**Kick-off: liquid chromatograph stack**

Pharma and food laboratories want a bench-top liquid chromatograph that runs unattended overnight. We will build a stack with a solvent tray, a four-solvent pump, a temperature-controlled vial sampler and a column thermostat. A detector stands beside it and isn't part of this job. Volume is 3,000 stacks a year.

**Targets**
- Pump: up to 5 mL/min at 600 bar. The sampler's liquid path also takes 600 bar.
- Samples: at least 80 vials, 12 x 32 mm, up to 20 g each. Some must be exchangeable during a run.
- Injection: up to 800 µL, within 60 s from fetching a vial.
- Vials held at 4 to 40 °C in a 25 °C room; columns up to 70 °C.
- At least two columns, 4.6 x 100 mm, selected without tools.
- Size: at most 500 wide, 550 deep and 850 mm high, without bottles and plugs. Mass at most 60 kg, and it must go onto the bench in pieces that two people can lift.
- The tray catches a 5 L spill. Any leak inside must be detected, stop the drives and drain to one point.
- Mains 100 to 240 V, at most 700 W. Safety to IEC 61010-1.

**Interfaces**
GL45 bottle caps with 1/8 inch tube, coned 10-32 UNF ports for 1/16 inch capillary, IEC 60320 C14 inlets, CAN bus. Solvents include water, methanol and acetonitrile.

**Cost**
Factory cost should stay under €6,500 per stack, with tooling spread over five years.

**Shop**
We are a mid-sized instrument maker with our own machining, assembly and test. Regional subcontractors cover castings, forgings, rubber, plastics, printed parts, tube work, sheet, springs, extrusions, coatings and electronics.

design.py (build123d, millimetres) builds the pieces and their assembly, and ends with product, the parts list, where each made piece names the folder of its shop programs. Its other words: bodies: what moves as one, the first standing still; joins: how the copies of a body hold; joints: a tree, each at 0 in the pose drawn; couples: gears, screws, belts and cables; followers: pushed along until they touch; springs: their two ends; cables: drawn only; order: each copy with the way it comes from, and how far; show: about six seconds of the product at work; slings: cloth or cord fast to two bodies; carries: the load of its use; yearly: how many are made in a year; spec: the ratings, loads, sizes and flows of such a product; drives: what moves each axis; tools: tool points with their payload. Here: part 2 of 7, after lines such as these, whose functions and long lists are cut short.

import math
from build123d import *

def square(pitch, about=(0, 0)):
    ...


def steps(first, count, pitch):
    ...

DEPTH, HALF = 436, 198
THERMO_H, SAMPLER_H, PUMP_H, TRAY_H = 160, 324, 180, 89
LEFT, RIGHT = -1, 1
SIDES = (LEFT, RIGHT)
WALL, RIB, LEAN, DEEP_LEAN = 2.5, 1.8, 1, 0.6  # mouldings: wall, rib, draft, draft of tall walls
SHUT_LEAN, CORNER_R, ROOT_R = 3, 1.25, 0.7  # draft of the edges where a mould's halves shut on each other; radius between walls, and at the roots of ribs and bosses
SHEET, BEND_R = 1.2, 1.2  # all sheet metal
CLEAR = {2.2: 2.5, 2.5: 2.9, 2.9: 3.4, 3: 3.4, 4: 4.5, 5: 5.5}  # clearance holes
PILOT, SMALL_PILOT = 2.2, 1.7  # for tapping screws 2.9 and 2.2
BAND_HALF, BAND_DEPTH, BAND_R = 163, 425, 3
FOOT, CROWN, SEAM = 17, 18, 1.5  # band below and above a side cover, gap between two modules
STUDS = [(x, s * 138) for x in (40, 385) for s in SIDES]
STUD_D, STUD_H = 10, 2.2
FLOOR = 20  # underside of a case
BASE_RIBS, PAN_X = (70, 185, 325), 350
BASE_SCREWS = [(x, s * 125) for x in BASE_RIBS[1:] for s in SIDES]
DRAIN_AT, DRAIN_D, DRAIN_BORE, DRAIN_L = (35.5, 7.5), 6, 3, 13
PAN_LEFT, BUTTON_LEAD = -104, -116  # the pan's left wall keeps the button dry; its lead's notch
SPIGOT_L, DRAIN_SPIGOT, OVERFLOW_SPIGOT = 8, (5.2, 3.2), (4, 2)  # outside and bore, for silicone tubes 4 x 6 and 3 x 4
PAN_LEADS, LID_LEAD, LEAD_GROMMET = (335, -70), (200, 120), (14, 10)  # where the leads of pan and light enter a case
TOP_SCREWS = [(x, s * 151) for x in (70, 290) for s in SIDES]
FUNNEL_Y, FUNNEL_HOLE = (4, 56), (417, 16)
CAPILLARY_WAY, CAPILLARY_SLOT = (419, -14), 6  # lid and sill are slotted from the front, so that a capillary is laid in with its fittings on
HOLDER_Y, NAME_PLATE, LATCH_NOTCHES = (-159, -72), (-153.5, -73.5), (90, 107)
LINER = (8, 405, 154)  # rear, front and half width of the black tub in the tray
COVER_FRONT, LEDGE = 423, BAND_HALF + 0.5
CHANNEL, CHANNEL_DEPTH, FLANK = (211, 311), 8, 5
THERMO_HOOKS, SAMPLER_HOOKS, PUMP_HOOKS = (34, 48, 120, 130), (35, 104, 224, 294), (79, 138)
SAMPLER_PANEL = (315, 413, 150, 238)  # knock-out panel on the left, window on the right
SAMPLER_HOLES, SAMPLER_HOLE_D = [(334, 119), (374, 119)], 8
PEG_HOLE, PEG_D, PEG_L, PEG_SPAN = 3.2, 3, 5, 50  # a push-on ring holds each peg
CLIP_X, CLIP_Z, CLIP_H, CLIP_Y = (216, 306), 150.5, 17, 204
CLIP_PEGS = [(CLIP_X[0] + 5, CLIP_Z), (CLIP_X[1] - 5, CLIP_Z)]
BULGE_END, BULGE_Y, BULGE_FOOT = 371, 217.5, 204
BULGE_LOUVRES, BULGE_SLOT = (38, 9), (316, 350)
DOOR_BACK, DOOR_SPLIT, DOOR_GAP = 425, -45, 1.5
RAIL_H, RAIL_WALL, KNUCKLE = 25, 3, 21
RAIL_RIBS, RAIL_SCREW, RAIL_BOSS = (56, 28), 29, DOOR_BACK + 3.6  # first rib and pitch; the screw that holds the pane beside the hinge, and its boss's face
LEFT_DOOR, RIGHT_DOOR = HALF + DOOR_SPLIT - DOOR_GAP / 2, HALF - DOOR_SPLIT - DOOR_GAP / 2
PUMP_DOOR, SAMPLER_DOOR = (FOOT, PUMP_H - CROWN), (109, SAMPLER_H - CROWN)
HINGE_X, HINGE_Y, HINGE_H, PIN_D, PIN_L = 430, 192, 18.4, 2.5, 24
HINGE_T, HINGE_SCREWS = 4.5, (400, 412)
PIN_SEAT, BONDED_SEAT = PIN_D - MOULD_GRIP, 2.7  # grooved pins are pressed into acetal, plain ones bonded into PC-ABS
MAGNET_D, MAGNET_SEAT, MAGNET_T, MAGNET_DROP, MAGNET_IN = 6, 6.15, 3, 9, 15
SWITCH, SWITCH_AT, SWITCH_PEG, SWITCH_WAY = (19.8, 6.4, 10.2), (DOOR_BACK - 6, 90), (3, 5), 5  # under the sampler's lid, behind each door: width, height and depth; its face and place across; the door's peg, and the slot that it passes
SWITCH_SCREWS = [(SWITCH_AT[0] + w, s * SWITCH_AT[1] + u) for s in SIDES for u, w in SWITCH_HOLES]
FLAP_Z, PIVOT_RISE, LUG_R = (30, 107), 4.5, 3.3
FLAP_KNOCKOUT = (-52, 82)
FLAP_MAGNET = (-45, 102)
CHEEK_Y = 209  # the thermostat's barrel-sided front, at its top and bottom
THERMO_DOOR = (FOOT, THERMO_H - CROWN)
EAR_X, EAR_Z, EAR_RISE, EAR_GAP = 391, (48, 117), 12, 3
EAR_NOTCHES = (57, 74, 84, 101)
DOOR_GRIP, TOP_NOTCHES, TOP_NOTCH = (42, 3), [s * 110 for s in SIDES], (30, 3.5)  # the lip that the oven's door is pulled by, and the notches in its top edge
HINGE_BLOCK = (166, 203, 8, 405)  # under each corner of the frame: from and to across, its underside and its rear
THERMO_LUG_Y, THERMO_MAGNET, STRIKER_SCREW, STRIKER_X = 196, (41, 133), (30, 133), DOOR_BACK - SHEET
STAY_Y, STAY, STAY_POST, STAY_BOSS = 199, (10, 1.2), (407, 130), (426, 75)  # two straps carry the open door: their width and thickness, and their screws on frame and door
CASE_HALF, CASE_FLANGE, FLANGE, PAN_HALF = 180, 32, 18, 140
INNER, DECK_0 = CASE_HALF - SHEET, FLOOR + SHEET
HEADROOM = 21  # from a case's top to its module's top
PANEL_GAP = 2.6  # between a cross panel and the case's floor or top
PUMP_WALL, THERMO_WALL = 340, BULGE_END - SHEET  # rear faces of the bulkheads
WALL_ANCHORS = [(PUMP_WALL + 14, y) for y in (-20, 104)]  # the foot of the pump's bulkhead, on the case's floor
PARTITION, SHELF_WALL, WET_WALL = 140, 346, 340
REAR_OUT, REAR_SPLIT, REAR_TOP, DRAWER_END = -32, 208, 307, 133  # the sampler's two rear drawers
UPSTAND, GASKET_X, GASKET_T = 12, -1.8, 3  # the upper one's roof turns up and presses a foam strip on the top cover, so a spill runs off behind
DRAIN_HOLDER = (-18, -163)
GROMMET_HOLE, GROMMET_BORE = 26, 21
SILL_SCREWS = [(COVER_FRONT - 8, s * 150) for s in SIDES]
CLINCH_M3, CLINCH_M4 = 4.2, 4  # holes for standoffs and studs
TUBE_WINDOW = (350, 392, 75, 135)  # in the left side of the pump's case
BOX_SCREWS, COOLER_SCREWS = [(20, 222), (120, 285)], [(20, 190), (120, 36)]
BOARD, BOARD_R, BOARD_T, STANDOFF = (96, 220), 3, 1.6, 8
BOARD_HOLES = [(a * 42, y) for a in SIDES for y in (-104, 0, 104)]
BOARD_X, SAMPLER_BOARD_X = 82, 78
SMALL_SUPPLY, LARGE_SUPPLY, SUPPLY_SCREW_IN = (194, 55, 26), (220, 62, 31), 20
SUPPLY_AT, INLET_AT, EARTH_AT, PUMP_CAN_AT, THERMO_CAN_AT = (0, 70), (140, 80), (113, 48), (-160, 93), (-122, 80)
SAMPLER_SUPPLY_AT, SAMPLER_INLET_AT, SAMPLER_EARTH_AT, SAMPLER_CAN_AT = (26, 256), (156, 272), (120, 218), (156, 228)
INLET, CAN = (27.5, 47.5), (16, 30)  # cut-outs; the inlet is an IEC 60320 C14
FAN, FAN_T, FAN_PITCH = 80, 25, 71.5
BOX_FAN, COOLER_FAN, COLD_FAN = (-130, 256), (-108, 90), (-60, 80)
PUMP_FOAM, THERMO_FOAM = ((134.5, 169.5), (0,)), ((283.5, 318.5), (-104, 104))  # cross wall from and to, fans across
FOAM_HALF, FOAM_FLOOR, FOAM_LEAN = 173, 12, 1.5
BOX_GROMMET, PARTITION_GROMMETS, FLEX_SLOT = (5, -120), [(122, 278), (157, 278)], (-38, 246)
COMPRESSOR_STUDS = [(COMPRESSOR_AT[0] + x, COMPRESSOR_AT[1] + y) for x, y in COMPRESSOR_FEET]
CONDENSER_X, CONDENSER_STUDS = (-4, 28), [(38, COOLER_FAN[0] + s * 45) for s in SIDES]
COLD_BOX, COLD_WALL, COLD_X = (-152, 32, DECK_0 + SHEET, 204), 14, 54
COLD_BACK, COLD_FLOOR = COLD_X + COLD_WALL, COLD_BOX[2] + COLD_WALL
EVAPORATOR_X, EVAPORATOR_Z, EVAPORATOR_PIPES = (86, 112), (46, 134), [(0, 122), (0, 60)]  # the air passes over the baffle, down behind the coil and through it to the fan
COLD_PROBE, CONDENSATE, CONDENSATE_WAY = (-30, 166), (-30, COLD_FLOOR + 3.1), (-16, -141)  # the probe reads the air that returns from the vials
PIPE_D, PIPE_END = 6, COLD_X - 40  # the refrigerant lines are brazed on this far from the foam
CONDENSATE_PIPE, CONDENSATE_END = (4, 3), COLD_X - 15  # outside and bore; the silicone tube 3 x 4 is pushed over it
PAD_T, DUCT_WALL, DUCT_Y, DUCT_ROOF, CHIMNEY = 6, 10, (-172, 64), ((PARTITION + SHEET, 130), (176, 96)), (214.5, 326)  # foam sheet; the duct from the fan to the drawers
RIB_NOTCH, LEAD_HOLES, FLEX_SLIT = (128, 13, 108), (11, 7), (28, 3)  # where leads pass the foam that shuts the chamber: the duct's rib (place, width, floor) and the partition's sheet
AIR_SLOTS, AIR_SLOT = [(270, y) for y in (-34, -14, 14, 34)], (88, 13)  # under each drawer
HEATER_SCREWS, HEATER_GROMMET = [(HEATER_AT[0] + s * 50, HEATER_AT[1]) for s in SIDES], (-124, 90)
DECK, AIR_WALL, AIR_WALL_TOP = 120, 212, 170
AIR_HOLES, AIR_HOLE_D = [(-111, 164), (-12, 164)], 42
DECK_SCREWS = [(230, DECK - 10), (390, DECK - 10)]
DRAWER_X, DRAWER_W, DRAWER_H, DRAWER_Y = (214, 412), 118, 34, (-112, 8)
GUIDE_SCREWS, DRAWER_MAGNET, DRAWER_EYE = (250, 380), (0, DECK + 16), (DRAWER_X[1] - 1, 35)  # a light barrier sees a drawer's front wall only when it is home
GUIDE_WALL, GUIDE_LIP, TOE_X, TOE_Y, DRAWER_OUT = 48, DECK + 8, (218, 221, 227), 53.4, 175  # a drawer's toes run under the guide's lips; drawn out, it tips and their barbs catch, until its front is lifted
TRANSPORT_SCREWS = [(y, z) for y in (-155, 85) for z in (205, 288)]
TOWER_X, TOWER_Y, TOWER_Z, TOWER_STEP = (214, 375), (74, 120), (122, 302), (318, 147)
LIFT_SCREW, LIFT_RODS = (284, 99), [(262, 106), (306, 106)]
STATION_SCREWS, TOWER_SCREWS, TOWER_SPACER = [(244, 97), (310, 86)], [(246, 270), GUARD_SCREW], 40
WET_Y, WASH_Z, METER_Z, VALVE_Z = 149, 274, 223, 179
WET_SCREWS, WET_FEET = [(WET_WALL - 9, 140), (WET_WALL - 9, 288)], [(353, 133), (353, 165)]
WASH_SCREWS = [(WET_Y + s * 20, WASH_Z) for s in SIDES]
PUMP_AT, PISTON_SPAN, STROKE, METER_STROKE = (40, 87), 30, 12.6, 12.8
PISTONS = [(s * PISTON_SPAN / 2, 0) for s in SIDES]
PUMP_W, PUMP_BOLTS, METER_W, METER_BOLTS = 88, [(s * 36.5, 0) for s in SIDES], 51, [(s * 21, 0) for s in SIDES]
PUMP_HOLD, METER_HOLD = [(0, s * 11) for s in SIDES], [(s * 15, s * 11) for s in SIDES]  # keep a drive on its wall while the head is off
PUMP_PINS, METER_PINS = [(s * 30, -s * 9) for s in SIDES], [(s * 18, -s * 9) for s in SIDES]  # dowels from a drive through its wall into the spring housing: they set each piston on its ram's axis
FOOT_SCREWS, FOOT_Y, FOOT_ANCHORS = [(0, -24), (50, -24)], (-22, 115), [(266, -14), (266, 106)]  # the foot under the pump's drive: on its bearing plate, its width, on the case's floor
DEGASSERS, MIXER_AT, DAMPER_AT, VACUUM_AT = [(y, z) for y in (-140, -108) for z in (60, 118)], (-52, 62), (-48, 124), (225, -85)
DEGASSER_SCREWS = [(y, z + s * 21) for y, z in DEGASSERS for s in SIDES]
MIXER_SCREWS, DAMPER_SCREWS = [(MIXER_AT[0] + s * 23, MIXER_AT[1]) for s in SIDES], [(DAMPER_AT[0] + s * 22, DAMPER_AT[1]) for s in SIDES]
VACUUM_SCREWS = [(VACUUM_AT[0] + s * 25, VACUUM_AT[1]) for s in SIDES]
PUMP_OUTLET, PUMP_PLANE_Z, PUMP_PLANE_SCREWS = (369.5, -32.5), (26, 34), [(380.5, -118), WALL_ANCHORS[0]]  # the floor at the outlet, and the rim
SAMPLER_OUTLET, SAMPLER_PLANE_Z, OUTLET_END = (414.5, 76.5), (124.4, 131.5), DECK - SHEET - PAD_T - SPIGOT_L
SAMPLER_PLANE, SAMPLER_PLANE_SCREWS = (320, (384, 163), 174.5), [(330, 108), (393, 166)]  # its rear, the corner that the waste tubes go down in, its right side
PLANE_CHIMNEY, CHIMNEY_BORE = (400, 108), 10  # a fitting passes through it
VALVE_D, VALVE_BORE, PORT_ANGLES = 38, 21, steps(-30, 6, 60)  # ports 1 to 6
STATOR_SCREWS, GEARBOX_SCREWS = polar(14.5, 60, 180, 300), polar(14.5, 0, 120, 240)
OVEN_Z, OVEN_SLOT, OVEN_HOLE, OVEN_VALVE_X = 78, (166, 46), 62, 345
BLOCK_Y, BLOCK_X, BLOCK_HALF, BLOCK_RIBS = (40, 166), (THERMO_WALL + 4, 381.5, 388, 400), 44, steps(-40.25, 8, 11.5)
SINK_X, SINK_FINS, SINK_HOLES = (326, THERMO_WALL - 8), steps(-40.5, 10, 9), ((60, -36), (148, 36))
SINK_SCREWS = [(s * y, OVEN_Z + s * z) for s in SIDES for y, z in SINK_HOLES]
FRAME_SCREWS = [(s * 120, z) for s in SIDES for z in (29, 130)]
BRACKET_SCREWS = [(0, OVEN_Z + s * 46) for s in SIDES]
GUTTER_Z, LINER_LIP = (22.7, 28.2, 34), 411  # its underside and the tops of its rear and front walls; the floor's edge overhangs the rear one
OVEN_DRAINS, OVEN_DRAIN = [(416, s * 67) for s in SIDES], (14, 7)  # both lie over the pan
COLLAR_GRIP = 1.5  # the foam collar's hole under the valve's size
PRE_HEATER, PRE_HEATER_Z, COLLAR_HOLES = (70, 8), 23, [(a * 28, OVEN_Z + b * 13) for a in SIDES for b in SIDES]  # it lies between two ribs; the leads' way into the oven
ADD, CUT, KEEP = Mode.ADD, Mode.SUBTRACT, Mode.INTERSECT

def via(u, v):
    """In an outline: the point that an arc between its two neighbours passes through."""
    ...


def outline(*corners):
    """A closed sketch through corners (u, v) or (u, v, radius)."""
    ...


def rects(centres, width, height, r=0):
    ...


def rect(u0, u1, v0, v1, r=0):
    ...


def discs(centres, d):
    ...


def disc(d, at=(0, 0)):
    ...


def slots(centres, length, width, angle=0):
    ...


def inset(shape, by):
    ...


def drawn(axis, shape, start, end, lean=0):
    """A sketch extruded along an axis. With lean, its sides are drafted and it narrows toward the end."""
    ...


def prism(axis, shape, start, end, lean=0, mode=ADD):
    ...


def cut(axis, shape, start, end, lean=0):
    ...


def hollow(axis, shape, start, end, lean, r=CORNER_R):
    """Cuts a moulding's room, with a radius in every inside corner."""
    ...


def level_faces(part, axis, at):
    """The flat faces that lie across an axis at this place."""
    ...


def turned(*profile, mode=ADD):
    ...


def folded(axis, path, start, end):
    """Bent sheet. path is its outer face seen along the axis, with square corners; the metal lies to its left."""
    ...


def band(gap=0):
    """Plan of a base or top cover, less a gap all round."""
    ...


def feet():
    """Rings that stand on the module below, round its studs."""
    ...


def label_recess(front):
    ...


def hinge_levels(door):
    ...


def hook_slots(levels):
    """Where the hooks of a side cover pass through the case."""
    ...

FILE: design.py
def make_tube_clip():
    """A bridge over the channel, on two pegs."""
    (rear, front), floor, z = CLIP_X, CHANNEL_DEPTH - HALF, (CLIP_Z - CLIP_H / 2, CLIP_Z + CLIP_H / 2)
    with BuildPart() as clip:
        prism("y", rect(rear, front, *z), floor - 1, -CLIP_Y, LEAN)
        cut("y", rect(rear + WALL, front - WALL, z[0] - 1, z[1] + 1), floor, WALL - CLIP_Y, SHUT_LEAN)
        prism("y", rects([(x + s * 0.5, CLIP_Z) for (x, _), s in zip(CLIP_PEGS, SIDES)], 6.5, 3.8), WALL - CLIP_Y, floor, DEEP_LEAN)
        prism("y", discs(CLIP_PEGS, PEG_D), floor, floor + PEG_L)
        cut("y", rects([(front - 6, CLIP_Z)], 5, 10), -CLIP_Y, 1 - CLIP_Y)  # thumb recess
    return clip.part


def tray_plan(gap=0):
    (rear, front), half, shift, r = CHANNEL, HALF - gap, gap * 0.55, 3 if gap else 2.5
    deep, (brow, foot) = half - CHANNEL_DEPTH, ((r,), ()) if gap else ((), (CORNER_R,))
    left = [(gap, -half, r), (rear - shift, -half, *brow), (rear + FLANK - shift, -deep, *foot), (front - FLANK + shift, -deep, *foot), (front + shift, -half, *brow), (DEPTH - gap, -half, r)]
    return outline(*left, *[(x, -y, *r) for x, y, *r in left[::-1]])


def make_tray():
    with BuildPart() as tray:
        prism("z", tray_plan(), TRAY_H, FOOT, DEEP_LEAN)
        prism("z", band(1.2), FOOT, SEAM, LEAN)
        fillet(level_faces(tray, "z", FOOT)[0].inner_wires().edges(), CORNER_R)
        hollow("z", tray_plan(3), TRAY_H, FOOT + 3, LEAN)
        hollow("z", band(4.2), FOOT + 8, SEAM + WALL, LEAN)
        feet()
        add(label_recess(BAND_DEPTH - 1.2), mode=CUT)
    return tray.part


def make_tray_liner():
    rear, front, half = LINER
    floor, top = SEAM + WALL, TRAY_H - 1
    with BuildPart() as liner:
        prism("z", rect(rear, front, -half, half, 14), top, floor, LEAN)
        prism("z", tray_plan(3.4), top - WALL, top)
        cut("z", inset(rect(rear, front, -half, half, 14), WALL), top, floor + WALL, LEAN)
    return liner.part


# ---------------------------------------------------------------- doors; their rails are drawn from the outer edge inward along +y
def door_rail(length):
    z = RAIL_H / 2
    with BuildPart() as rail:
        prism("x", rect(0, length, -z, z), DOOR_BACK, DEPTH, LEAN)
        fillet(rail.edges().group_by(Axis.X)[-1], 1.2)
        hollow("x", rect(2, length - 2, RAIL_WALL - z, z - RAIL_WALL), DOOR_BACK, DEPTH - WALL, LEAN, ROOT_R)
        cut("x", rect(-1, 3, RAIL_WALL - z - 0.3, z - RAIL_WALL + 0.3), DOOR_BACK, HINGE_X + 1.5, SHUT_LEAN)  # the hinge's way
        cut("x", rect(KNUCKLE, length - 2.5, -z - 1, z + 1), DOOR_BACK, DOOR_BACK + 2, SHUT_LEAN)  # seat of the pane's flange
        chamfer([edge for edge in level_faces(rail, "x", DOOR_BACK + 2).edges().filter_by(Axis.Y) if abs(edge.center().Z) > z - 1], ROOT_R)
        prism("x", rects([(u, 0) for u in range(RAIL_RIBS[0], int(length) - 2 * MAGNET_IN, RAIL_RIBS[1])], RIB, RAIL_H - RAIL_WALL), DEPTH - WALL, DOOR_BACK + 2.4, LEAN)
        prism("x", disc(5.2, (RAIL_SCREW, 0)), DEPTH - WALL, RAIL_BOSS, LEAN)
        cut("x", disc(SMALL_PILOT + 0.05, (RAIL_SCREW, 0)), RAIL_BOSS, DEPTH - 1.8, 0.5)
        cut("z", outline((DOOR_BACK - 1, -1), (DOOR_BACK + 3, -1), (DOOR_BACK - 1, 3)), -z - 1, z + 1)
        cut("z", disc(PIN_D + 0.2, (HINGE_X, HALF - HINGE_Y)), -z, z)
    return rail.part


def make_short_rail():
    return door_rail(LEFT_DOOR)


def make_long_rail():
    return door_rail(RIGHT_DOOR)


def rail_screws(side, door):
    return [(side * (HALF - RAIL_SCREW), z) for z in hinge_levels(door)]


def door_pane(side, door):
    """The smoked pane: it wraps round the corner and runs on behind both rails."""
    length = LEFT_DOOR if side == LEFT else RIGHT_DOOR
    low, high, back = door[0] + RAIL_H, door[1] - RAIL_H, DOOR_BACK
    edge = lambda u: side * (HALF - u)
    with BuildPart() as pane:
        prism("x", rect(edge(0), edge(length), low, high), back, DEPTH, LEAN)
        fillet(pane.edges().group_by(Axis.X)[-1].filter_by(Axis.Z), 1.2)
        prism("x", rect(edge(KNUCKLE + 0.3), edge(length - 2.8), door[0] + 0.3, door[1] - 0.3), back, back + 2)
        fillet(level_faces(pane, "x", back + 2).edges().filter_by(Axis.Y).sort_by(Axis.Z)[1:3], ROOT_R)
        hollow("x", rect(edge(WALL), edge(length - 2), low + 2, high - 2), back, DEPTH - WALL, LEAN)
        cut("z", outline((back - 1, edge(-1)), (back + 2.5, edge(-1)), (back - 1, edge(2.5))), low - 1, high + 1)
        cut("x", disc(MAGNET_SEAT, (edge(length - MAGNET_IN), door[1] - MAGNET_DROP)), back, back + 2)
        prism("x", discs(rail_screws(side, door), 8.4), back + 2, RAIL_BOSS, LEAN)
        cut("x", discs(rail_screws(side, door), 5), back, back + 2, LEAN)
        cut("x", discs(rail_screws(side, door), CLEAR[2.2]), back + 2, RAIL_BOSS)
        if door == SAMPLER_DOOR:  # the peg that presses the door's switch
            prism("x", disc(SWITCH_PEG[0], (side * SWITCH_AT[1], SAMPLER_H - HEADROOM - SWITCH[1] / 2)), back, back - SWITCH_PEG[1], LEAN)
    return pane.part


def make_pump_pane_left():
    return door_pane(LEFT, PUMP_DOOR)


def make_pump_pane_right():
    return door_pane(RIGHT, PUMP_DOOR)


def make_sampler_pane_left():
    return door_pane(LEFT, SAMPLER_DOOR)


def make_sampler_pane_right():
    return door_pane(RIGHT, SAMPLER_DOOR)


def make_door_hinge():
    """For the right side; turned over, for the left."""
    y, t, eye = CASE_HALF, HINGE_T, (HINGE_X, HINGE_Y)
    with BuildPart() as hinge:
        arm = outline((HINGE_SCREWS[0] - 6, y), (COVER_FRONT - 2, y, 2), (COVER_FRONT - 2, HINGE_Y - 5, 1), (HINGE_X, HINGE_Y - 2.2), (HINGE_X, HINGE_Y + 1.4),
                      (COVER_FRONT - 2 - t, HINGE_Y - 2.5, 3), (COVER_FRONT - 2 - t, y + t, 1), (HINGE_SCREWS[0] - 6, y + t))
        prism("z", arm + disc(6.2, eye), -HINGE_H / 2, HINGE_H / 2, DEEP_LEAN)
        cut("z", disc(PIN_SEAT, eye), -HINGE_H, HINGE_H)
        for s in SIDES:  # the pin is pressed into the middle of the eye
            cut("z", disc(PIN_D + 0.4, eye), s * HINGE_H / 2, s * 3.4, LEAN)
        cut("y", discs([(x, 0) for x in HINGE_SCREWS], CLEAR[2.9]), y - 1, y + t + 1)
    return hinge.part


def magnet_boss(at):
    prism("x", disc(MAGNET_D + 3.6, at), DEPTH - WALL, DOOR_BACK, LEAN)
    cut("x", disc(MAGNET_SEAT, at), DOOR_BACK, DOOR_BACK + MAGNET_T)
    cut("x", disc(MAGNET_D - 1.2, at), DOOR_BACK + MAGNET_T, DEPTH - WALL, LEAN)


def make_sampler_flap():
    """Drops forward in front of the column shelf."""
    low, high = FLAP_Z
    pivot = (HINGE_X, low + PIVOT_RISE)
    with BuildPart() as flap:
        prism("x", rect(-HALF, HALF, low, high), DOOR_BACK, DEPTH, LEAN)
        fillet(flap.edges().group_by(Axis.X)[-1].filter_by(Axis.Z), 1.2)
        hollow("x", rect(WALL - HALF, HALF - WALL, low - 3, high - 2), DOOR_BACK, DEPTH - WALL, SHUT_LEAN)
        prism("x", rects([(s * (CASE_HALF + 1.6), low + 10.5) for s in SIDES], 2.6, 20), DEPTH - WALL, DOOR_BACK + 1, LEAN)  # pin bearers
        magnet_boss(FLAP_MAGNET)
        cut("x", disc(26, FLAP_KNOCKOUT) - disc(23, FLAP_KNOCKOUT), DEPTH, DEPTH - 1)  # knock-out for a column's lead
        chevron = [(173, low - 1), (163, low + 16), (163, high - 16), (173, high + 1)]
        cut("x", outline(*chevron, *[(y - 2, z) for y, z in chevron[::-1]]), DEPTH, DEPTH - 1)
        for s in SIDES:
            cut("y", disc(BONDED_SEAT, pivot), s * CASE_HALF, s * HALF)
    return flap.part


def capillary_slot():
    x, y = CAPILLARY_WAY
    return slots([(DOOR_BACK, y)], 2 * (DOOR_BACK - x) + CAPILLARY_SLOT + 2, CAPILLARY_SLOT)


def make_shelf_sill():
    """The strip under the flap."""
    top, reach = FLAP_Z[0] - 4, INNER - 2
    with BuildPart() as sill:
        prism("z", rect(COVER_FRONT - 14, BAND_DEPTH, -reach, reach), DECK_0, DECK_0 + WALL)
        prism("z", rect(BAND_DEPTH - WALL, BAND_DEPTH, -reach, reach), DECK_0 + WALL, top, LEAN)
        fillet(level_faces(sill, "z", DECK_0 + WALL).edges().sort_by(Axis.X)[-1], CORNER_R)
        cut("z", discs(SILL_SCREWS, CLEAR[2.9]), DECK_0, top)
        cut("z", capillary_slot(), top, DECK_0, LEAN)
    return sill.part


def barrel(step=False):
    """The thermostat's front, seen from the front; with step, it clears the bands above and below."""
    low, high = THERMO_DOOR
    under, over = FLOOR, THERMO_H - HEADROOM + SHEET
    bottom = [(-LEDGE - 1, low), (-LEDGE - 1, under), (LEDGE + 1, under), (LEDGE + 1, low)] if step else []
    top = [(LEDGE + 1, high), (LEDGE + 1, over), (-LEDGE - 1, over), (-LEDGE - 1, high)] if step else []
    return outline((-CHEEK_Y, low), *bottom, (CHEEK_Y, low), via(BULGE_Y, (low + high) / 2), (CHEEK_Y, high), *top, (-CHEEK_Y, high), via(-BULGE_Y, (low + high) / 2))


def barrel_room(shape, start, end):
    """Cuts the room of the thermostat's frame or door, with a radius along the long walls."""
    room = drawn("x", shape, start, end, DEEP_LEAN).solid()
    add(room.fillet(ROOT_R, level_faces(room, "x", end).edges().filter_by(GeomType.LINE)), mode=CUT)


def ear(gap=0):
    """The side of the thermostat's door, seen from the left, grown by a gap."""
    low, high = EAR_Z[0] - gap, EAR_Z[1] + gap
    return outline((EAR_X - gap, low), (DOOR_BACK + 1, low - EAR_RISE), (DEPTH + 1, low - EAR_RISE), (DEPTH + 1, high + EAR_RISE), (DOOR_BACK + 1, high + EAR_RISE), (EAR_X - gap, high))


def oven_opening():
    return rects([(0, OVEN_Z)], 2 * OVEN_SLOT[0], OVEN_SLOT[1], 3) + disc(OVEN_HOLE, (0, OVEN_Z))


def screw_post(centres, face):
    """Hollow posts on the frame's back wall, each for a tapping screw."""
    prism("x", discs(centres, 11.4), BULGE_END + WALL, face, DEEP_LEAN)
    cut("x", discs(centres, 7), BULGE_END, face - 6, DEEP_LEAN)
    cut("x", discs(centres, PILOT + 0.1), face, face - 6, 0.5)


def stay_screws(anchor):
    return [(s * STAY_Y, anchor[1]) for s in SIDES]


def make_thermostat_frame():
    pivot, back = (HINGE_X, FOOT + PIVOT_RISE), BULGE_END + WALL
    with BuildPart() as frame:
        prism("x", barrel(True), COVER_FRONT, BULGE_END, DEEP_LEAN)
        barrel_room(inset(barrel(True), WALL), COVER_FRONT, back)
        cut("x", oven_opening(), BULGE_END, back)
        cut("x", discs(FRAME_SCREWS, CLEAR[2.9]) + discs(SINK_SCREWS + BRACKET_SCREWS, 8), BULGE_END, back)
        for s in SIDES:
            cut("y", ear(EAR_GAP), s * (CHEEK_Y - 4), s * (BULGE_Y + 1))
            cut("x", rects([(s * (BULGE_Y - 3), z) for z in EAR_NOTCHES], 10, 4.5), EAR_X, EAR_X - EAR_GAP - 6, SHUT_LEAN)  # ways for capillaries
            prism("x", rects([(s * THERMO_LUG_Y, FOOT + 4.5)], 3.6, 6.4), back, COVER_FRONT, DEEP_LEAN)
            prism("y", outline((COVER_FRONT, pivot[1] - 2.9), (HINGE_X, pivot[1] - 2.8), via(HINGE_X + 2.8, pivot[1]), (HINGE_X, pivot[1] + 2.5), (COVER_FRONT, pivot[1] + 2.6)), s * (THERMO_LUG_Y - 1.2), s * (THERMO_LUG_Y + 1.2))  # the door's edge clears it to 98 degrees
            cut("y", disc(PIN_D + 0.2, pivot), s * (THERMO_LUG_Y - 2), s * (THERMO_LUG_Y + 2))
            inner, outer, under, rear = HINGE_BLOCK
            prism("x", rect(s * inner, s * outer, under, FOOT + 1), COVER_FRONT, rear, LEAN)
            cut("x", rect(s * (inner + WALL), s * (outer - WALL), under + WALL, FOOT - 0.4), rear, COVER_FRONT - WALL, LEAN)
        screw_post([STRIKER_SCREW], STRIKER_X)  # carries the plate that the door's magnet holds on to
        screw_post(stay_screws(STAY_POST), STAY_POST[0])
        cut("x", rects([(y, THERMO_H - HEADROOM) for y in (CAPILLARY_WAY[1], FUNNEL_HOLE[1])], 8, 8), COVER_FRONT, COVER_FRONT - 10, SHUT_LEAN)
        cut("x", rects([(y, FLOOR + 1) for _, y in OVEN_DRAINS], OVEN_DRAIN[0] + 5, 8), COVER_FRONT, LINER_LIP - 1, SHUT_LEAN)  # the gutter's outlets
    return frame.part


def make_thermostat_door():
    low, high = THERMO_DOOR
    pivot = (HINGE_X, low + PIVOT_RISE)
    wide, proud = DOOR_GRIP
    with BuildPart() as lip:
        prism("x", rect(-wide, wide, high - 4, high - 1), DEPTH, DEPTH + proud + 1, LEAN)
        prism("z", outline((DEPTH, -wide / 2), (DEPTH + 1.5, 1 - wide / 2), via(DEPTH + proud, 0), (DEPTH + 1.5, wide / 2 - 1), (DEPTH, wide / 2)), low, high, mode=KEEP)
    with BuildPart() as door:
        prism("x", inset(barrel(), -0.1), EAR_X, DEPTH, DEEP_LEAN)
        barrel_room(inset(barrel(), 2.2), EAR_X, DEPTH - WALL)
        prism("y", ear() + rect(DOOR_BACK + 0.5, DEPTH + 1, low - 1, high + 1), -BULGE_Y - 1, BULGE_Y + 1, mode=KEEP)
        cut("x", rect(3 - CHEEK_Y, CHEEK_Y - 3, low - 1, low + 4), DOOR_BACK, DEPTH - WALL, SHUT_LEAN)
        prism("x", rects([(s * (THERMO_LUG_Y + 2.9), low + 10.7) for s in SIDES], 2.6, 20), DEPTH - WALL, DOOR_BACK + 1, LEAN)  # pin bearers
        magnet_boss(THERMO_MAGNET)
        add(lip.part)
        cut("x", rects([(y, high) for y in TOP_NOTCHES], TOP_NOTCH[0], 8), DOOR_BACK, DOOR_BACK + TOP_NOTCH[1], 3)
        prism("x", discs(stay_screws(STAY_BOSS), 6.5), DEPTH - WALL, STAY_BOSS[0], LEAN)
        cut("x", discs(stay_screws(STAY_BOSS), PILOT + 0.1), STAY_BOSS[0], DEPTH - WALL, 0.5)
        for s in SIDES:
            cut("y", disc(BONDED_SEAT, pivot), s * THERMO_LUG_Y, s * BULGE_Y)
    return door.part


def make_controller_holder():
    """The black pocket that the hand controller hangs in; drawn down from the top of the sampler."""
    front = BAND_DEPTH - (HEADROOM - SHEET + 1) * math.tan(math.radians(LEAN))
    with BuildPart() as holder:
        prism("z", rect(front, front + 16, *HOLDER_Y, 1), 1, 1 - CROWN, LEAN)
        hollow("z", rect(front + 2, front + 14, HOLDER_Y[0] + 2, HOLDER_Y[1] - 2), 1, 3 - CROWN, LEAN, 1)
    return holder.part


def make_drain_holder():
    """Holds the cooler's condensate tube under its overhang."""
    x, y = DRAIN_HOLDER
    with BuildPart() as holder:
        prism("z", rects([DRAIN_HOLDER], 28, 24, 2), DECK_0 - 13, DECK_0, LEAN)
        hollow("z", rects([DRAIN_HOLDER], 23, 19), DECK_0 - 13, DECK_0 - WALL, LEAN)
        cut("y", outline((x - 10, DECK_0 - 14), via(x, DECK_0 - 7), (x + 10, DECK_0 - 14)), y - 13, y + 13)
        cut("z", disc(CLEAR[2.9], DRAIN_HOLDER), 0, DECK_0)
    return holder.part


def make_drain_nipple():
    """Spin-welded into the base; it takes a tube with a bore of 4.8."""
    with BuildPart() as nipple:
        turned((DRAIN_BORE, 0), (DRAIN_D - 0.6, 0), (DRAIN_D, 0.6), (DRAIN_D, 6), (5.2, 6.6), (5.2, DRAIN_L - 0.4), (4.8, DRAIN_L), (DRAIN_BORE, DRAIN_L))
    return nipple.part


# ================================================================ sheet metal cases
FIT = INNER - 0.1  # half width of what slides into a case


def panel_levels(height):
    return FLOOR + SHEET + PANEL_GAP, height - HEADROOM - SHEET - PANEL_GAP


def panel_screws(x, way, levels):
    """Where the side flanges of a cross panel are screwed."""
    return [(x + way * 10, z) for z in (levels[0] + 16, levels[1] - 16)]


SHELF_LEVELS = (DECK_0 + PANEL_GAP, DECK - 19)
PUMP_SIDE_SCREWS = panel_screws(0, 1, panel_levels(PUMP_H)) + panel_screws(PUMP_WALL, -1, panel_levels(PUMP_H))
THERMO_SIDE_SCREWS = panel_screws(0, 1, panel_levels(THERMO_H)) + panel_screws(THERMO_WALL, -1, panel_levels(THERMO_H))
PARTITION_SCREWS, SHELF_SCREWS = panel_screws(PARTITION, 1, panel_levels(SAMPLER_H)), panel_screws(SHELF_WALL, -1, SHELF_LEVELS)


def hinge_screws(door):
    return [(x, z) for x in HINGE_SCREWS for z in hinge_levels(door)]


def board_holes(x):
    return [(x + u, v) for u, v in BOARD_HOLES]


def through_sides(shape, side=0):
    cut("y", shape, -CASE_HALF if side != RIGHT else FIT - SHEET, CASE_HALF if side != LEFT else SHEET - FIT)


def through_floor(shape, z=FLOOR):
    cut("z", shape, z, z + SHEET)


def through_wall(shape, x):
    cut("x", shape, x, x + SHEET)


def case(height, front, hooks, screws, vents):
    """Floor, sides and top flanges in one piece. vents: heights of the rows of air slots behind the louvres."""
    top, lip = height - HEADROOM, CASE_HALF - CASE_FLANGE
    folded("x", [(-lip, top), (-CASE_HALF, top), (-CASE_HALF, FLOOR), (CASE_HALF, FLOOR), (CASE_HALF, top), (lip, top)], 0, front)
    through_sides(hook_slots(hooks))
    through_sides(discs(screws, CLEAR[2.9]))
    through_sides(slots([(x, z) for x in steps(34, 6, 14) for z in vents], 76, 10, 90))
    through_floor(discs(BASE_SCREWS, CLEAR[2.9]))
    through_floor(disc(LEAD_GROMMET[0], PAN_LEADS))
    through_floor(discs(TOP_SCREWS, PILOT), top - SHEET)


def open_front(door):
    through_floor(rect(PAN_X + 12, DEPTH, PAN_LEFT + 2, STUDS[1][1] - STUD_D, 4))  # over the leak pan
    through_sides(discs(hinge_screws(door), PILOT))


def make_pump_case():
    with BuildPart() as body:
        case(PUMP_H, COVER_FRONT, PUMP_HOOKS, PUMP_SIDE_SCREWS, (90,))
        open_front(PUMP_DOOR)
        through_sides(rect(*TUBE_WINDOW, 6), LEFT)
        through_floor(discs(board_holes(BOARD_X), CLINCH_M3))
        through_floor(discs(VACUUM_SCREWS, CLEAR[3]))
        through_floor(discs(FOOT_ANCHORS + WALL_ANCHORS + PUMP_PLANE_SCREWS[:1], PILOT))
    return body.part


def make_thermostat_case():
    with BuildPart() as body:
        case(THERMO_H, BULGE_END, THERMO_HOOKS, THERMO_SIDE_SCREWS, (80,))
        through_sides(rect(SINK_X[0] - 6, BULGE_SLOT[1] - 1, OVEN_Z - 40, OVEN_Z + 42, 4))  # the heat sinks' outlets
        through_floor(discs(board_holes(BOARD_X), CLINCH_M3))
    return body.part


def make_sampler_case():
    x, z = HINGE_X, FLAP_Z[0] + PIVOT_RISE
    with BuildPart() as body:
        case(SAMPLER_H, COVER_FRONT, SAMPLER_HOOKS, PARTITION_SCREWS + SHELF_SCREWS + DECK_SCREWS + BOX_SCREWS + COOLER_SCREWS, (80, 162, 252))
        open_front(SAMPLER_DOOR)
        for s in SIDES:  # the flap's lugs
            prism("y", outline((COVER_FRONT, z - 3.5), (x, z - LUG_R), via(x + LUG_R, z), (x, z + LUG_R), (COVER_FRONT, z + 3.5)), s * INNER, s * CASE_HALF)
        through_sides(disc(PIN_D + 0.2, (x, z)))
        through_sides(discs(SAMPLER_HOLES, SAMPLER_HOLE_D))
        through_sides(disc(LEAD_GROMMET[0], SAMPLER_HOLES[1]), RIGHT)
        through_sides(rect(WET_WALL + 6, *SAMPLER_PANEL[1:], 4), RIGHT)
        through_sides(discs(WET_SCREWS, CLEAR[2.9]), RIGHT)
        through_floor(discs(SILL_SCREWS, PILOT))
    return body.part


def lid(front):
    prism("z", rect(0, front, 1 - BAND_HALF, BAND_HALF - 1, 2), 0, SHEET)
    through_floor(discs(TOP_SCREWS, CLEAR[2.9]), 0)
    through_floor(disc(LEAD_GROMMET[0], LID_LEAD), 0)


def make_lid():
    """The doors close on its lip."""
    half = PAN_HALF - 2
    with BuildPart() as plate:
        lid(DOOR_BACK - 6)
        folded("y", [(DOOR_BACK, -12), (DOOR_BACK, SHEET), (DOOR_BACK - 20, SHEET)], -half, half)
        through_floor(disc(6.4, FUNNEL_HOLE), 0)
        through_floor(discs(SWITCH_SCREWS, SMALL_PILOT), 0)  # for the sampler's door switches; the pump's lid leaves them empty
        cut("x", rects([(s * SWITCH_AT[1], 0) for s in SIDES], SWITCH_WAY, 12), SWITCH_AT[0] + 2, DOOR_BACK)  # the way of the doors' pegs
        cut("z", capillary_slot(), -12, SHEET)
    return plate.part


def make_thermostat_lid():
    with BuildPart() as plate:
        lid(BULGE_END)
    return plate.part


def cross_panel(x, way, levels):
    """A wall across a case, its rear face at x, with side flanges that run forward (1) or back (-1)."""
    face = x if way > 0 else x + SHEET
    tip = x + way * FLANGE
    folded("z", [(tip, way * FIT), (face, way * FIT), (face, -way * FIT), (tip, -way * FIT)], *levels)
    through_sides(discs(panel_screws(x, way, levels), PILOT))


def supply_screws(at, size):
    return [(at[0] + s * (size[0] / 2 - SUPPLY_SCREW_IN), at[1]) for s in SIDES]


def mains_holes(x, supply_at, supply, inlet_at, earth_at):
    through_wall(discs(supply_screws(supply_at, supply), CLEAR[3]), x)
    through_wall(rects([inlet_at], *INLET), x)
    through_wall(disc(CLINCH_M4, earth_at), x)


def fan_grille(x, at):
    y, z = at
    for row in steps(-32, 9, 8):
        through_wall(slots([(y, z + row)], 2 * math.sqrt(38**2 - (abs(row) + 2) ** 2), 5), x)
    through_wall(discs(square(FAN_PITCH, at), CLEAR[5]), x)


def rear_panel(height, can_at):
    with BuildPart() as panel:
        cross_panel(0, 1, panel_levels(height))
        mains_holes(0, SUPPLY_AT, SMALL_SUPPLY, INLET_AT, EARTH_AT)
        through_wall(rects([can_at], *CAN), 0)
        through_wall(slots([(y, 113) for y in steps(-90, 21, 9)], 20, 4.5, 90), 0)
    return panel.part


def make_pump_rear_panel():
    return rear_panel(PUMP_H, PUMP_CAN_AT)


def make_thermostat_rear_panel():
    return rear_panel(THERMO_H, THERMO_CAN_AT)


def about(centre, points):
    return [(centre[0] + u, centre[1] + v) for u, v in points]

def make_pump_bulkhead():
    with BuildPart() as wall:
        cross_panel(PUMP_WALL, -1, panel_levels(PUMP_H))
        face, top, lip = PUMP_WALL + SHEET, PUMP_H - HEADROOM - SHEET, CASE_HALF - CASE_FLANGE - 2
        folded("y", [(PUMP_WALL, DECK_0 + 20), (PUMP_WALL, DECK_0), (PUMP_WALL + 20, DECK_0)], PAN_LEADS[1] + 14, 170)  # flanges below and above keep the drive from twisting it
        folded("y", [(face, top - 20), (face, top), (face - FLANGE, top)], -lip, lip)
        through_floor(discs(WALL_ANCHORS, CLEAR[2.9]), DECK_0)
        through_wall(discs(about(PUMP_AT, PISTONS), 18), PUMP_WALL)
        through_wall(discs(about(PUMP_AT, PUMP_BOLTS), CLEAR[5]) + discs(about(PUMP_AT, PUMP_HOLD + PUMP_PINS), CLEAR[3]), PUMP_WALL)
        through_wall(slots(DEGASSERS, 29, 11, 90), PUMP_WALL)
        through_wall(disc(36, MIXER_AT), PUMP_WALL)
        through_wall(slots([DAMPER_AT], 31, 11), PUMP_WALL)
        through_wall(discs(DEGASSER_SCREWS + MIXER_SCREWS + DAMPER_SCREWS, CLEAR[3]), PUMP_WALL)
        through_wall(slots([(y, z) for y in steps(112, 3, 18) for z in steps(116, 3, 9)], 14, 4.5), PUMP_WALL)
    return wall.part


def make_thermostat_bulkhead():
    with BuildPart() as wall:
        cross_panel(THERMO_WALL, -1, panel_levels(THERMO_H))
        through_wall(oven_opening(), THERMO_WALL)
        through_wall(discs(SINK_SCREWS + BRACKET_SCREWS, CLEAR[3]), THERMO_WALL)
        through_wall(discs(FRAME_SCREWS, PILOT), THERMO_WALL)
    return wall.part


def valve_holes(x, at):
    through_wall(disc(13.2, at), x)
    through_wall(discs(about(at, GEARBOX_SCREWS), CLEAR[3]), x)


def make_valve_bracket():
    foot, web, reach = THERMO_WALL - SHEET, OVEN_VALVE_X - SHEET, 38
    with BuildPart() as bracket:
        folded("y", [(foot, OVEN_Z + reach + 15), (foot, OVEN_Z + reach), (web, OVEN_Z + reach), (web, OVEN_Z - reach), (foot, OVEN_Z - reach), (foot, OVEN_Z - reach - 15)], -22, 22)
        valve_holes(web, (0, OVEN_Z))
        through_wall(discs(BRACKET_SCREWS, PILOT), foot)
    return bracket.part


def make_door_striker():
    (left, z), (right, _) = STRIKER_SCREW, THERMO_MAGNET
    with BuildPart() as plate:
        prism("x", rect(left - 6, right + 6, z - 5, z + 5, 2), STRIKER_X, DOOR_BACK)
        through_wall(disc(CLEAR[2.9], STRIKER_SCREW), STRIKER_X)
    return plate.part


def make_partition():
    """The rear wall of the vial chamber."""
    with BuildPart() as wall:
        cross_panel(PARTITION, 1, panel_levels(SAMPLER_H))
        through_wall(discs(AIR_HOLES, AIR_HOLE_D), PARTITION)
        fan_grille(PARTITION, COLD_FAN)
        through_wall(discs(PARTITION_GROMMETS, GROMMET_HOLE) + disc(LEAD_GROMMET[0], HEATER_GROMMET), PARTITION)
        through_wall(slots([FLEX_SLOT], 36, 14), PARTITION)
        through_wall(discs(TRANSPORT_SCREWS, PILOT) + discs(HEATER_SCREWS, CLEAR[3]), PARTITION)
    return wall.part


def make_shelf_wall():
    with BuildPart() as wall:
        cross_panel(SHELF_WALL, -1, SHELF_LEVELS)
    return wall.part


def needle_motor_way():
    return rects([LIFT_SCREW], 37, 37, 2) + rects([LIFT_SCREW], 46, 16) + slots([(LIFT_SCREW[0], LIFT_RODS[0][1])], 53, 9)


def make_deck():
    """The floor of the vial chamber, with the perforated air wall behind the drawers."""
    back = AIR_WALL + SHEET
    with BuildPart() as deck:
        folded("x", [(FIT, DECK - FLANGE), (FIT, DECK), (-FIT, DECK), (-FIT, DECK - FLANGE)], AIR_WALL + 6, DOOR_BACK - 6)
        folded("y", [(DOOR_BACK, DECK - 22), (DOOR_BACK, DECK), (DOOR_BACK - 20, DECK)], -172, 172)
        folded("y", [(back + 20, DECK), (back, DECK), (back, AIR_WALL_TOP)], -172, TOWER_Y[0] - 4)
        through_wall(slots([(y + 7 * (row % 2), AIR_WALL_TOP - 5 - 4.5 * row) for row in range(3) for y in steps(-150, 15, 14)], 11, 2.6), AIR_WALL)
        through_sides(discs(DECK_SCREWS, PILOT))
        through_sides(rects([(CHANNEL[1] - 1, DECK - FLANGE)], 12, 14, 2))  # clears a side cover's hook
        through_floor(discs([(x, y) for x in GUIDE_SCREWS for y in DRAWER_Y], PILOT), DECK - SHEET)
        for y in DRAWER_Y:
            through_floor(slots(about((0, y), AIR_SLOTS), *AIR_SLOT) + barrier_holes((DRAWER_EYE[0], DRAWER_EYE[1] + y), -1), DECK - SHEET)
        through_floor(discs(STATION_SCREWS + WET_FEET + SAMPLER_PLANE_SCREWS, CLEAR[2.9]) + needle_motor_way(), DECK - SHEET)
        through_floor(disc(CHIMNEY_BORE, PLANE_CHIMNEY) + disc(DRAIN_SPIGOT[0] + 1, SAMPLER_OUTLET), DECK - SHEET)
        cut("z", rects([(SAMPLER_HOLES[1][0], FIT)], 20, 20, 3), DECK - FLANGE, DECK)  # the way of wash solvent and waste
    return deck.part


def make_drawer_guide():
    """A hat section; its lips are tapered 3 a side at the nose."""
    half, nose, catch = DRAWER_W / 2 - 2.6, DRAWER_X[1] - 3, TOE_X[1] + DRAWER_OUT
    with BuildPart() as guide:
        folded("x", [(-half, GUIDE_LIP), (-GUIDE_WALL, GUIDE_LIP), (-GUIDE_WALL, DECK), (GUIDE_WALL, DECK), (GUIDE_WALL, GUIDE_LIP), (half, GUIDE_LIP)], DRAWER_X[0] + 3, nose)
        for s in SIDES:
            through_floor(outline((nose - 8, s * half), (nose, s * half), (nose, s * (half - 3))) + rect(catch - 5, catch, s * (TOE_Y + 0.6), s * half), GUIDE_LIP)
        through_floor(discs([(x, 0) for x in GUIDE_SCREWS], CLEAR[2.9]) + slots(AIR_SLOTS, *AIR_SLOT) + disc(4, barrier_screw(DRAWER_EYE, -1)), DECK)
    return guide.part


def make_wet_wall():
    """Carries wash pump, metering unit and injection valve, one above the other."""
    face, left, top = WET_WALL + SHEET, TOWER_Y[1] + 1, SAMPLER_H - HEADROOM - 4
    with BuildPart() as wall:
        folded("z", [(face, left), (face, FIT), (WET_WALL - FLANGE, FIT)], DECK + 6, top)
        folded("y", [(WET_WALL, DECK + 20), (WET_WALL, DECK), (WET_WALL + 22, DECK)], left, FIT - 6)
        valve_holes(WET_WALL, (WET_Y, VALVE_Z))
        through_wall(disc(METER_SPRING_BORE + 1, (WET_Y, METER_Z)), WET_WALL)
        through_wall(discs(about((WET_Y, METER_Z), METER_BOLTS), CLEAR[5]) + discs(about((WET_Y, METER_Z), METER_HOLD + METER_PINS), CLEAR[3]), WET_WALL)
        through_wall(disc(29, (WET_Y, WASH_Z)), WET_WALL)
        through_wall(discs(WASH_SCREWS, PILOT), WET_WALL)
        through_floor(discs(WET_FEET, PILOT), DECK)
        through_sides(discs(WET_SCREWS, PILOT), RIGHT)
    return wall.part


def rear_drawer(floor, side_levels, screws):
    """A bright pan that slides into the sampler from behind: rear plate, floor and two sides."""
    folded("z", [(DRAWER_END, FIT), (REAR_OUT, FIT), (REAR_OUT, -FIT), (DRAWER_END, -FIT)], *side_levels)
    folded("y", [(REAR_OUT, floor + 20), (REAR_OUT, floor), (DRAWER_END, floor)], 3 - FIT, FIT - 3)
    through_sides(discs(screws, PILOT))


def make_electronics_box():
    top, dam = SAMPLER_H - HEADROOM - 3, GASKET_X - SHEET
    with BuildPart() as box:
        rear_drawer(REAR_SPLIT, (REAR_SPLIT + 3, top), BOX_SCREWS)
        folded("y", [(REAR_OUT + 9, REAR_TOP), (REAR_OUT, REAR_TOP), (REAR_OUT, top - 20)], 3 - FIT, FIT - 3)
        folded("y", [(dam, REAR_TOP + UPSTAND), (dam, REAR_TOP), (REAR_OUT + 4, REAR_TOP)], -FIT, FIT)  # the roof covers both sides
        for s in SIDES:
            prism("y", rect(REAR_OUT + 4, GASKET_X, top, REAR_TOP - SHEET - 0.2), s * FIT, s * (FIT - SHEET))
        mains_holes(REAR_OUT, SAMPLER_SUPPLY_AT, LARGE_SUPPLY, SAMPLER_INLET_AT, SAMPLER_EARTH_AT)
        through_wall(rects([SAMPLER_CAN_AT], *CAN[::-1]), REAR_OUT)
        fan_grille(REAR_OUT, BOX_FAN)
        through_floor(discs(board_holes(SAMPLER_BOARD_X), CLINCH_M3), REAR_SPLIT)
        through_floor(disc(GROMMET_HOLE, BOX_GROMMET), REAR_SPLIT)
        through_sides(slots([(x, 252) for x in steps(34, 6, 14)], 56, 6, 90))
    return box.part


def make_cooler_box():
    with BuildPart() as box:
        rear_drawer(DECK_0, (DECK_0 + 3, REAR_SPLIT - 0.5), COOLER_SCREWS)
        fan_grille(REAR_OUT, COOLER_FAN)
        through_wall(slots([(y, 90) for y in steps(40, 12, 10)], 90, 5, 90), REAR_OUT)
        through_floor(discs(COMPRESSOR_STUDS + CONDENSER_STUDS, CLINCH_M4), DECK_0)
        through_floor(disc(PILOT, DRAIN_HOLDER) + disc(LEAD_GROMMET[0], CONDENSATE_WAY), DECK_0)
        through_sides(slots([(x, z) for x in steps(34, 6, 14) for z in (80, 162)], 66, 6, 90))
    return box.part


# ================================================================ foam
def foam_height(height):
    return (height - HEADROOM - SHEET - DECK_0) / 2


def foam_half(height, front, wall, fans, gaps, rail_end):
    """Half of a foam chassis, drawn down from its parting face; the same piece, turned over, is the upper half. gaps: ways for leads."""
    deep, rail = foam_height(height), FOAM_HALF - 11.5
    middle = sum(wall) / 2
    with BuildPart() as foam:
        prism("z", rect(SHEET, front, -FOAM_HALF, FOAM_HALF, 4) + rect(225, 275, 0.1 - INNER, INNER - 0.1), 0, -deep, FOAM_LEAN)
        bays = rect(-9, min(wall[0], 140), -HALF, HALF) + rect(-9, wall[0], -rail, rail) + rect(wall[1], DEPTH, -rail, rail) + rect(rail_end, DEPTH, -HALF, HALF)
        cut("z", bays, 0, FOAM_FLOOR - deep, SHUT_LEAN)
        cut("z", rect(30, wall[0] - 3.5, 5.5 - rail, rail - 5.5) + rect(wall[1] + 3.5, DEPTH, 5.5 - rail, rail - 5.5), FOAM_FLOOR - deep, -deep, SHUT_LEAN)
        cut("z", rects([(middle, y) for y in fans], FAN_T + 0.7, FAN + 0.7), 0, -FAN / 2, 0.5)
        cut("z", rects([(middle, y) for y in fans], 60, FAN - 8), 0, 4 - FAN / 2, FOAM_LEAN)
        for y, wide, high in gaps:
            cut("z", rects([(middle, y)], 60, wide), 0, -high, FOAM_LEAN)
        cut("z", rects([(middle, y) for _, y in BOARD_HOLES[:3]], 60, 9.5), -deep, STANDOFF - deep, SHUT_LEAN)  # passes over the standoffs
    return foam.part


def make_pump_foam():
    return foam_half(PUMP_H, PUMP_WALL, *PUMP_FOAM, [(s * 95, 50, 18) for s in SIDES], PUMP_WALL + 5)


def make_thermostat_foam():
    return foam_half(THERMO_H, THERMO_WALL, *THERMO_FOAM, [(0, 52, 24)], THERMO_FOAM[0][1])


def make_cold_box():
    """Insulates the evaporator; open toward the vial chamber."""
    with BuildPart() as box:
        prism("x", rect(*COLD_BOX, 6), PARTITION, COLD_X, 0.5)
        cut("x", inset(rect(*COLD_BOX), COLD_WALL), PARTITION, COLD_BACK, 0.5)
        cut("x", discs(EVAPORATOR_PIPES, PIPE_D + 0.4) + disc(CONDENSATE_PIPE[0] + 0.4, CONDENSATE) + disc(4.2, COLD_PROBE), COLD_BACK, COLD_X, 0.5)
        cut("x", rects([(COLD_BOX[0], COLD_FAN[1] + 50)], 3 * COLD_WALL, 6), PARTITION, PARTITION - 7, SHUT_LEAN)  # the leads of fan and heater
    return box.part


def make_air_duct():
    """A hood on the case's floor: it leads the fan's air under the Z motor and up through the deck into both drawers. Its rib shuts the chamber off from the room under the deck."""
    ((rear, high), (knee, low)), (back, front), floor, top = DUCT_ROOF, CHIMNEY, DECK_0 + PAD_T, DECK - SHEET
    (left, right), wall = DUCT_Y, DUCT_WALL
    with BuildPart() as room:
        prism("z", rect(rear - 9, front - wall, left + wall, right - wall), floor, high, SHUT_LEAN)
        prism("y", outline((rear - 9, floor), (front, floor), (front, low - wall), (knee - 2, low - wall), (rear + 4, high - wall + 1), (rear - 9, high - wall + 1)), left, right, mode=KEEP)
    with BuildPart() as duct:
        prism("z", rect(rear, front, left, right), floor, high, 0.5)
        cut("y", outline((rear + 3, high), (knee, low), (back, low), (back + 0.5, top), (front, top), (front, high)), left, right)
        prism("z", rect(back, back + wall, -FIT, FIT), floor, top, 0.5)
        cut("z", rects([(back, RIB_NOTCH[0])], 3 * wall, RIB_NOTCH[1]), top, RIB_NOTCH[2], FOAM_LEAN)
        add(room.part, mode=CUT)
        cut("z", rect(back + wall, front - wall - 2.5, left + wall + 2.5, right - wall - 2.5), top, low - wall, FOAM_LEAN)
    return duct.part


PAD_HALF = FIT - SHEET - 0.2  # between the flanges of what slides into a case


def pad(axis, shape, start, thickness=PAD_T):
    """Self-adhesive closed-cell foam, cut from sheet."""
    with BuildPart() as foam:
        prism(axis, shape, start, start + thickness)
    return foam.part


def make_box_gasket():
    """It stands higher than the upstand that it is stuck to, and sheds what runs down the stack's back."""
    return pad("x", rect(-FIT, FIT, REAR_TOP - 2.5, REAR_TOP + UPSTAND + 1, 1), GASKET_X, GASKET_T)


def make_air_baffle():
    """Parts the returning air from the fan's."""
    return pad("z", rect(EVAPORATOR_X[0], PARTITION, COLD_BOX[0] + COLD_WALL + 0.5, COLD_BOX[1] - COLD_WALL - 0.5, 1), EVAPORATOR_Z[1], 8)


def make_duct_mat():
    rear, (back, front) = PARTITION + SHEET + 1, CHIMNEY
    return pad("z", rect(rear, back + DUCT_WALL, -PAD_HALF, PAD_HALF, 2) + rect(back, front, *DUCT_Y, 2) - discs(BASE_SCREWS, 12), DECK_0)


def make_deck_insulation():
    """Under the deck, before the duct and beside it."""
    (back, chimney), right, sensors, front = CHIMNEY, DUCT_Y[1], DRAWER_X[1] - 18, DOOR_BACK - 3
    shape = outline((chimney, -PAD_HALF), (sensors, -PAD_HALF), (sensors, right), (front, right), (front, PAD_HALF), (back + DUCT_WALL, PAD_HALF), (back + DUCT_WALL, right), (chimney, right))
    holes = discs([(GUIDE_SCREWS[1], y) for y in DRAWER_Y] + STATION_SCREWS + WET_FEET + SAMPLER_PLANE_SCREWS + [PLANE_CHIMNEY], 8) + disc(DRAIN_SPIGOT[0] + 1, SAMPLER_OUTLET)
    return pad("z", shape - holes - needle_motor_way() - rects([(SAMPLER_HOLES[1][0], FIT)], 11, 18, 2), DECK - SHEET - PAD_T)


def make_lid_insulation():
    return pad("z", rect(PARTITION, DRAWER_X[1] - 4, 10 - STUDS[1][1], LID_LEAD[1] - 10, 2), SHEET, 8)


def make_partition_insulation():
    """Behind the partition, from the cold box out to floor, sides and lid, and close round the leads: the fans draw no air through the chamber, and no cold steel faces the electronics."""
    (left, right, _, top), lid, lip = COLD_BOX, SAMPLER_H - HEADROOM, CASE_HALF - CASE_FLANGE
    shape = rect(-INNER, INNER, DECK_0, lid - SHEET, 2) + rect(-lip, lip, top, lid) - rect(left, right, FLOOR, top)
    ways = [disc(d, at) for d, at in zip(LEAD_HOLES, PARTITION_GROMMETS)] + [slots([FLEX_SLOT], *FLEX_SLIT), rects([(left, COLD_FAN[1] + 50)], 18, 12, 2), rects(TRANSPORT_SCREWS, 8, 8, 2)]
    return pad("x", shape - ways, PARTITION - PAD_T)


def side_insulation(side, front):
    """Between the case and a side cover."""
    rear, hooks = PARTITION + 16, rects([(CHANNEL[0], z) for z in SAMPLER_HOOKS[:3]] + [(CHANNEL[1], SAMPLER_HOOKS[2])], 16, 14, 2)
    shape = rect(rear, front, DECK - 4, SAMPLER_HOOKS[3] - 6, 2) + rect(rear, CHIMNEY[0] + DUCT_WALL, DECK_0 + 2, DECK, 2)
    return pad("y", shape - hooks, side * CASE_HALF, side * PAD_T)


def make_side_insulation_left():
    return side_insulation(LEFT, HINGE_SCREWS[0] - 8)


def make_side_insulation_right():
    return side_insulation(RIGHT, CHANNEL[1] - 9)


def make_door_insulation():
    return pad("x", rect(-186, 186, FLOOR + 6, THERMO_MAGNET[1] - 7, 3), DEPTH - WALL - 10, 10)


def make_valve_collar():
    """Shuts the oven off from the heat sinks' air; it hugs the valve."""
    return pad("x", rects([(0, OVEN_Z)], 2 * BLOCK_Y[0], 70, 2) - disc(VALVE_D - COLLAR_GRIP, (0, OVEN_Z)) - discs(COLLAR_HOLES, PAD_T), THERMO_WALL - PAD_T)
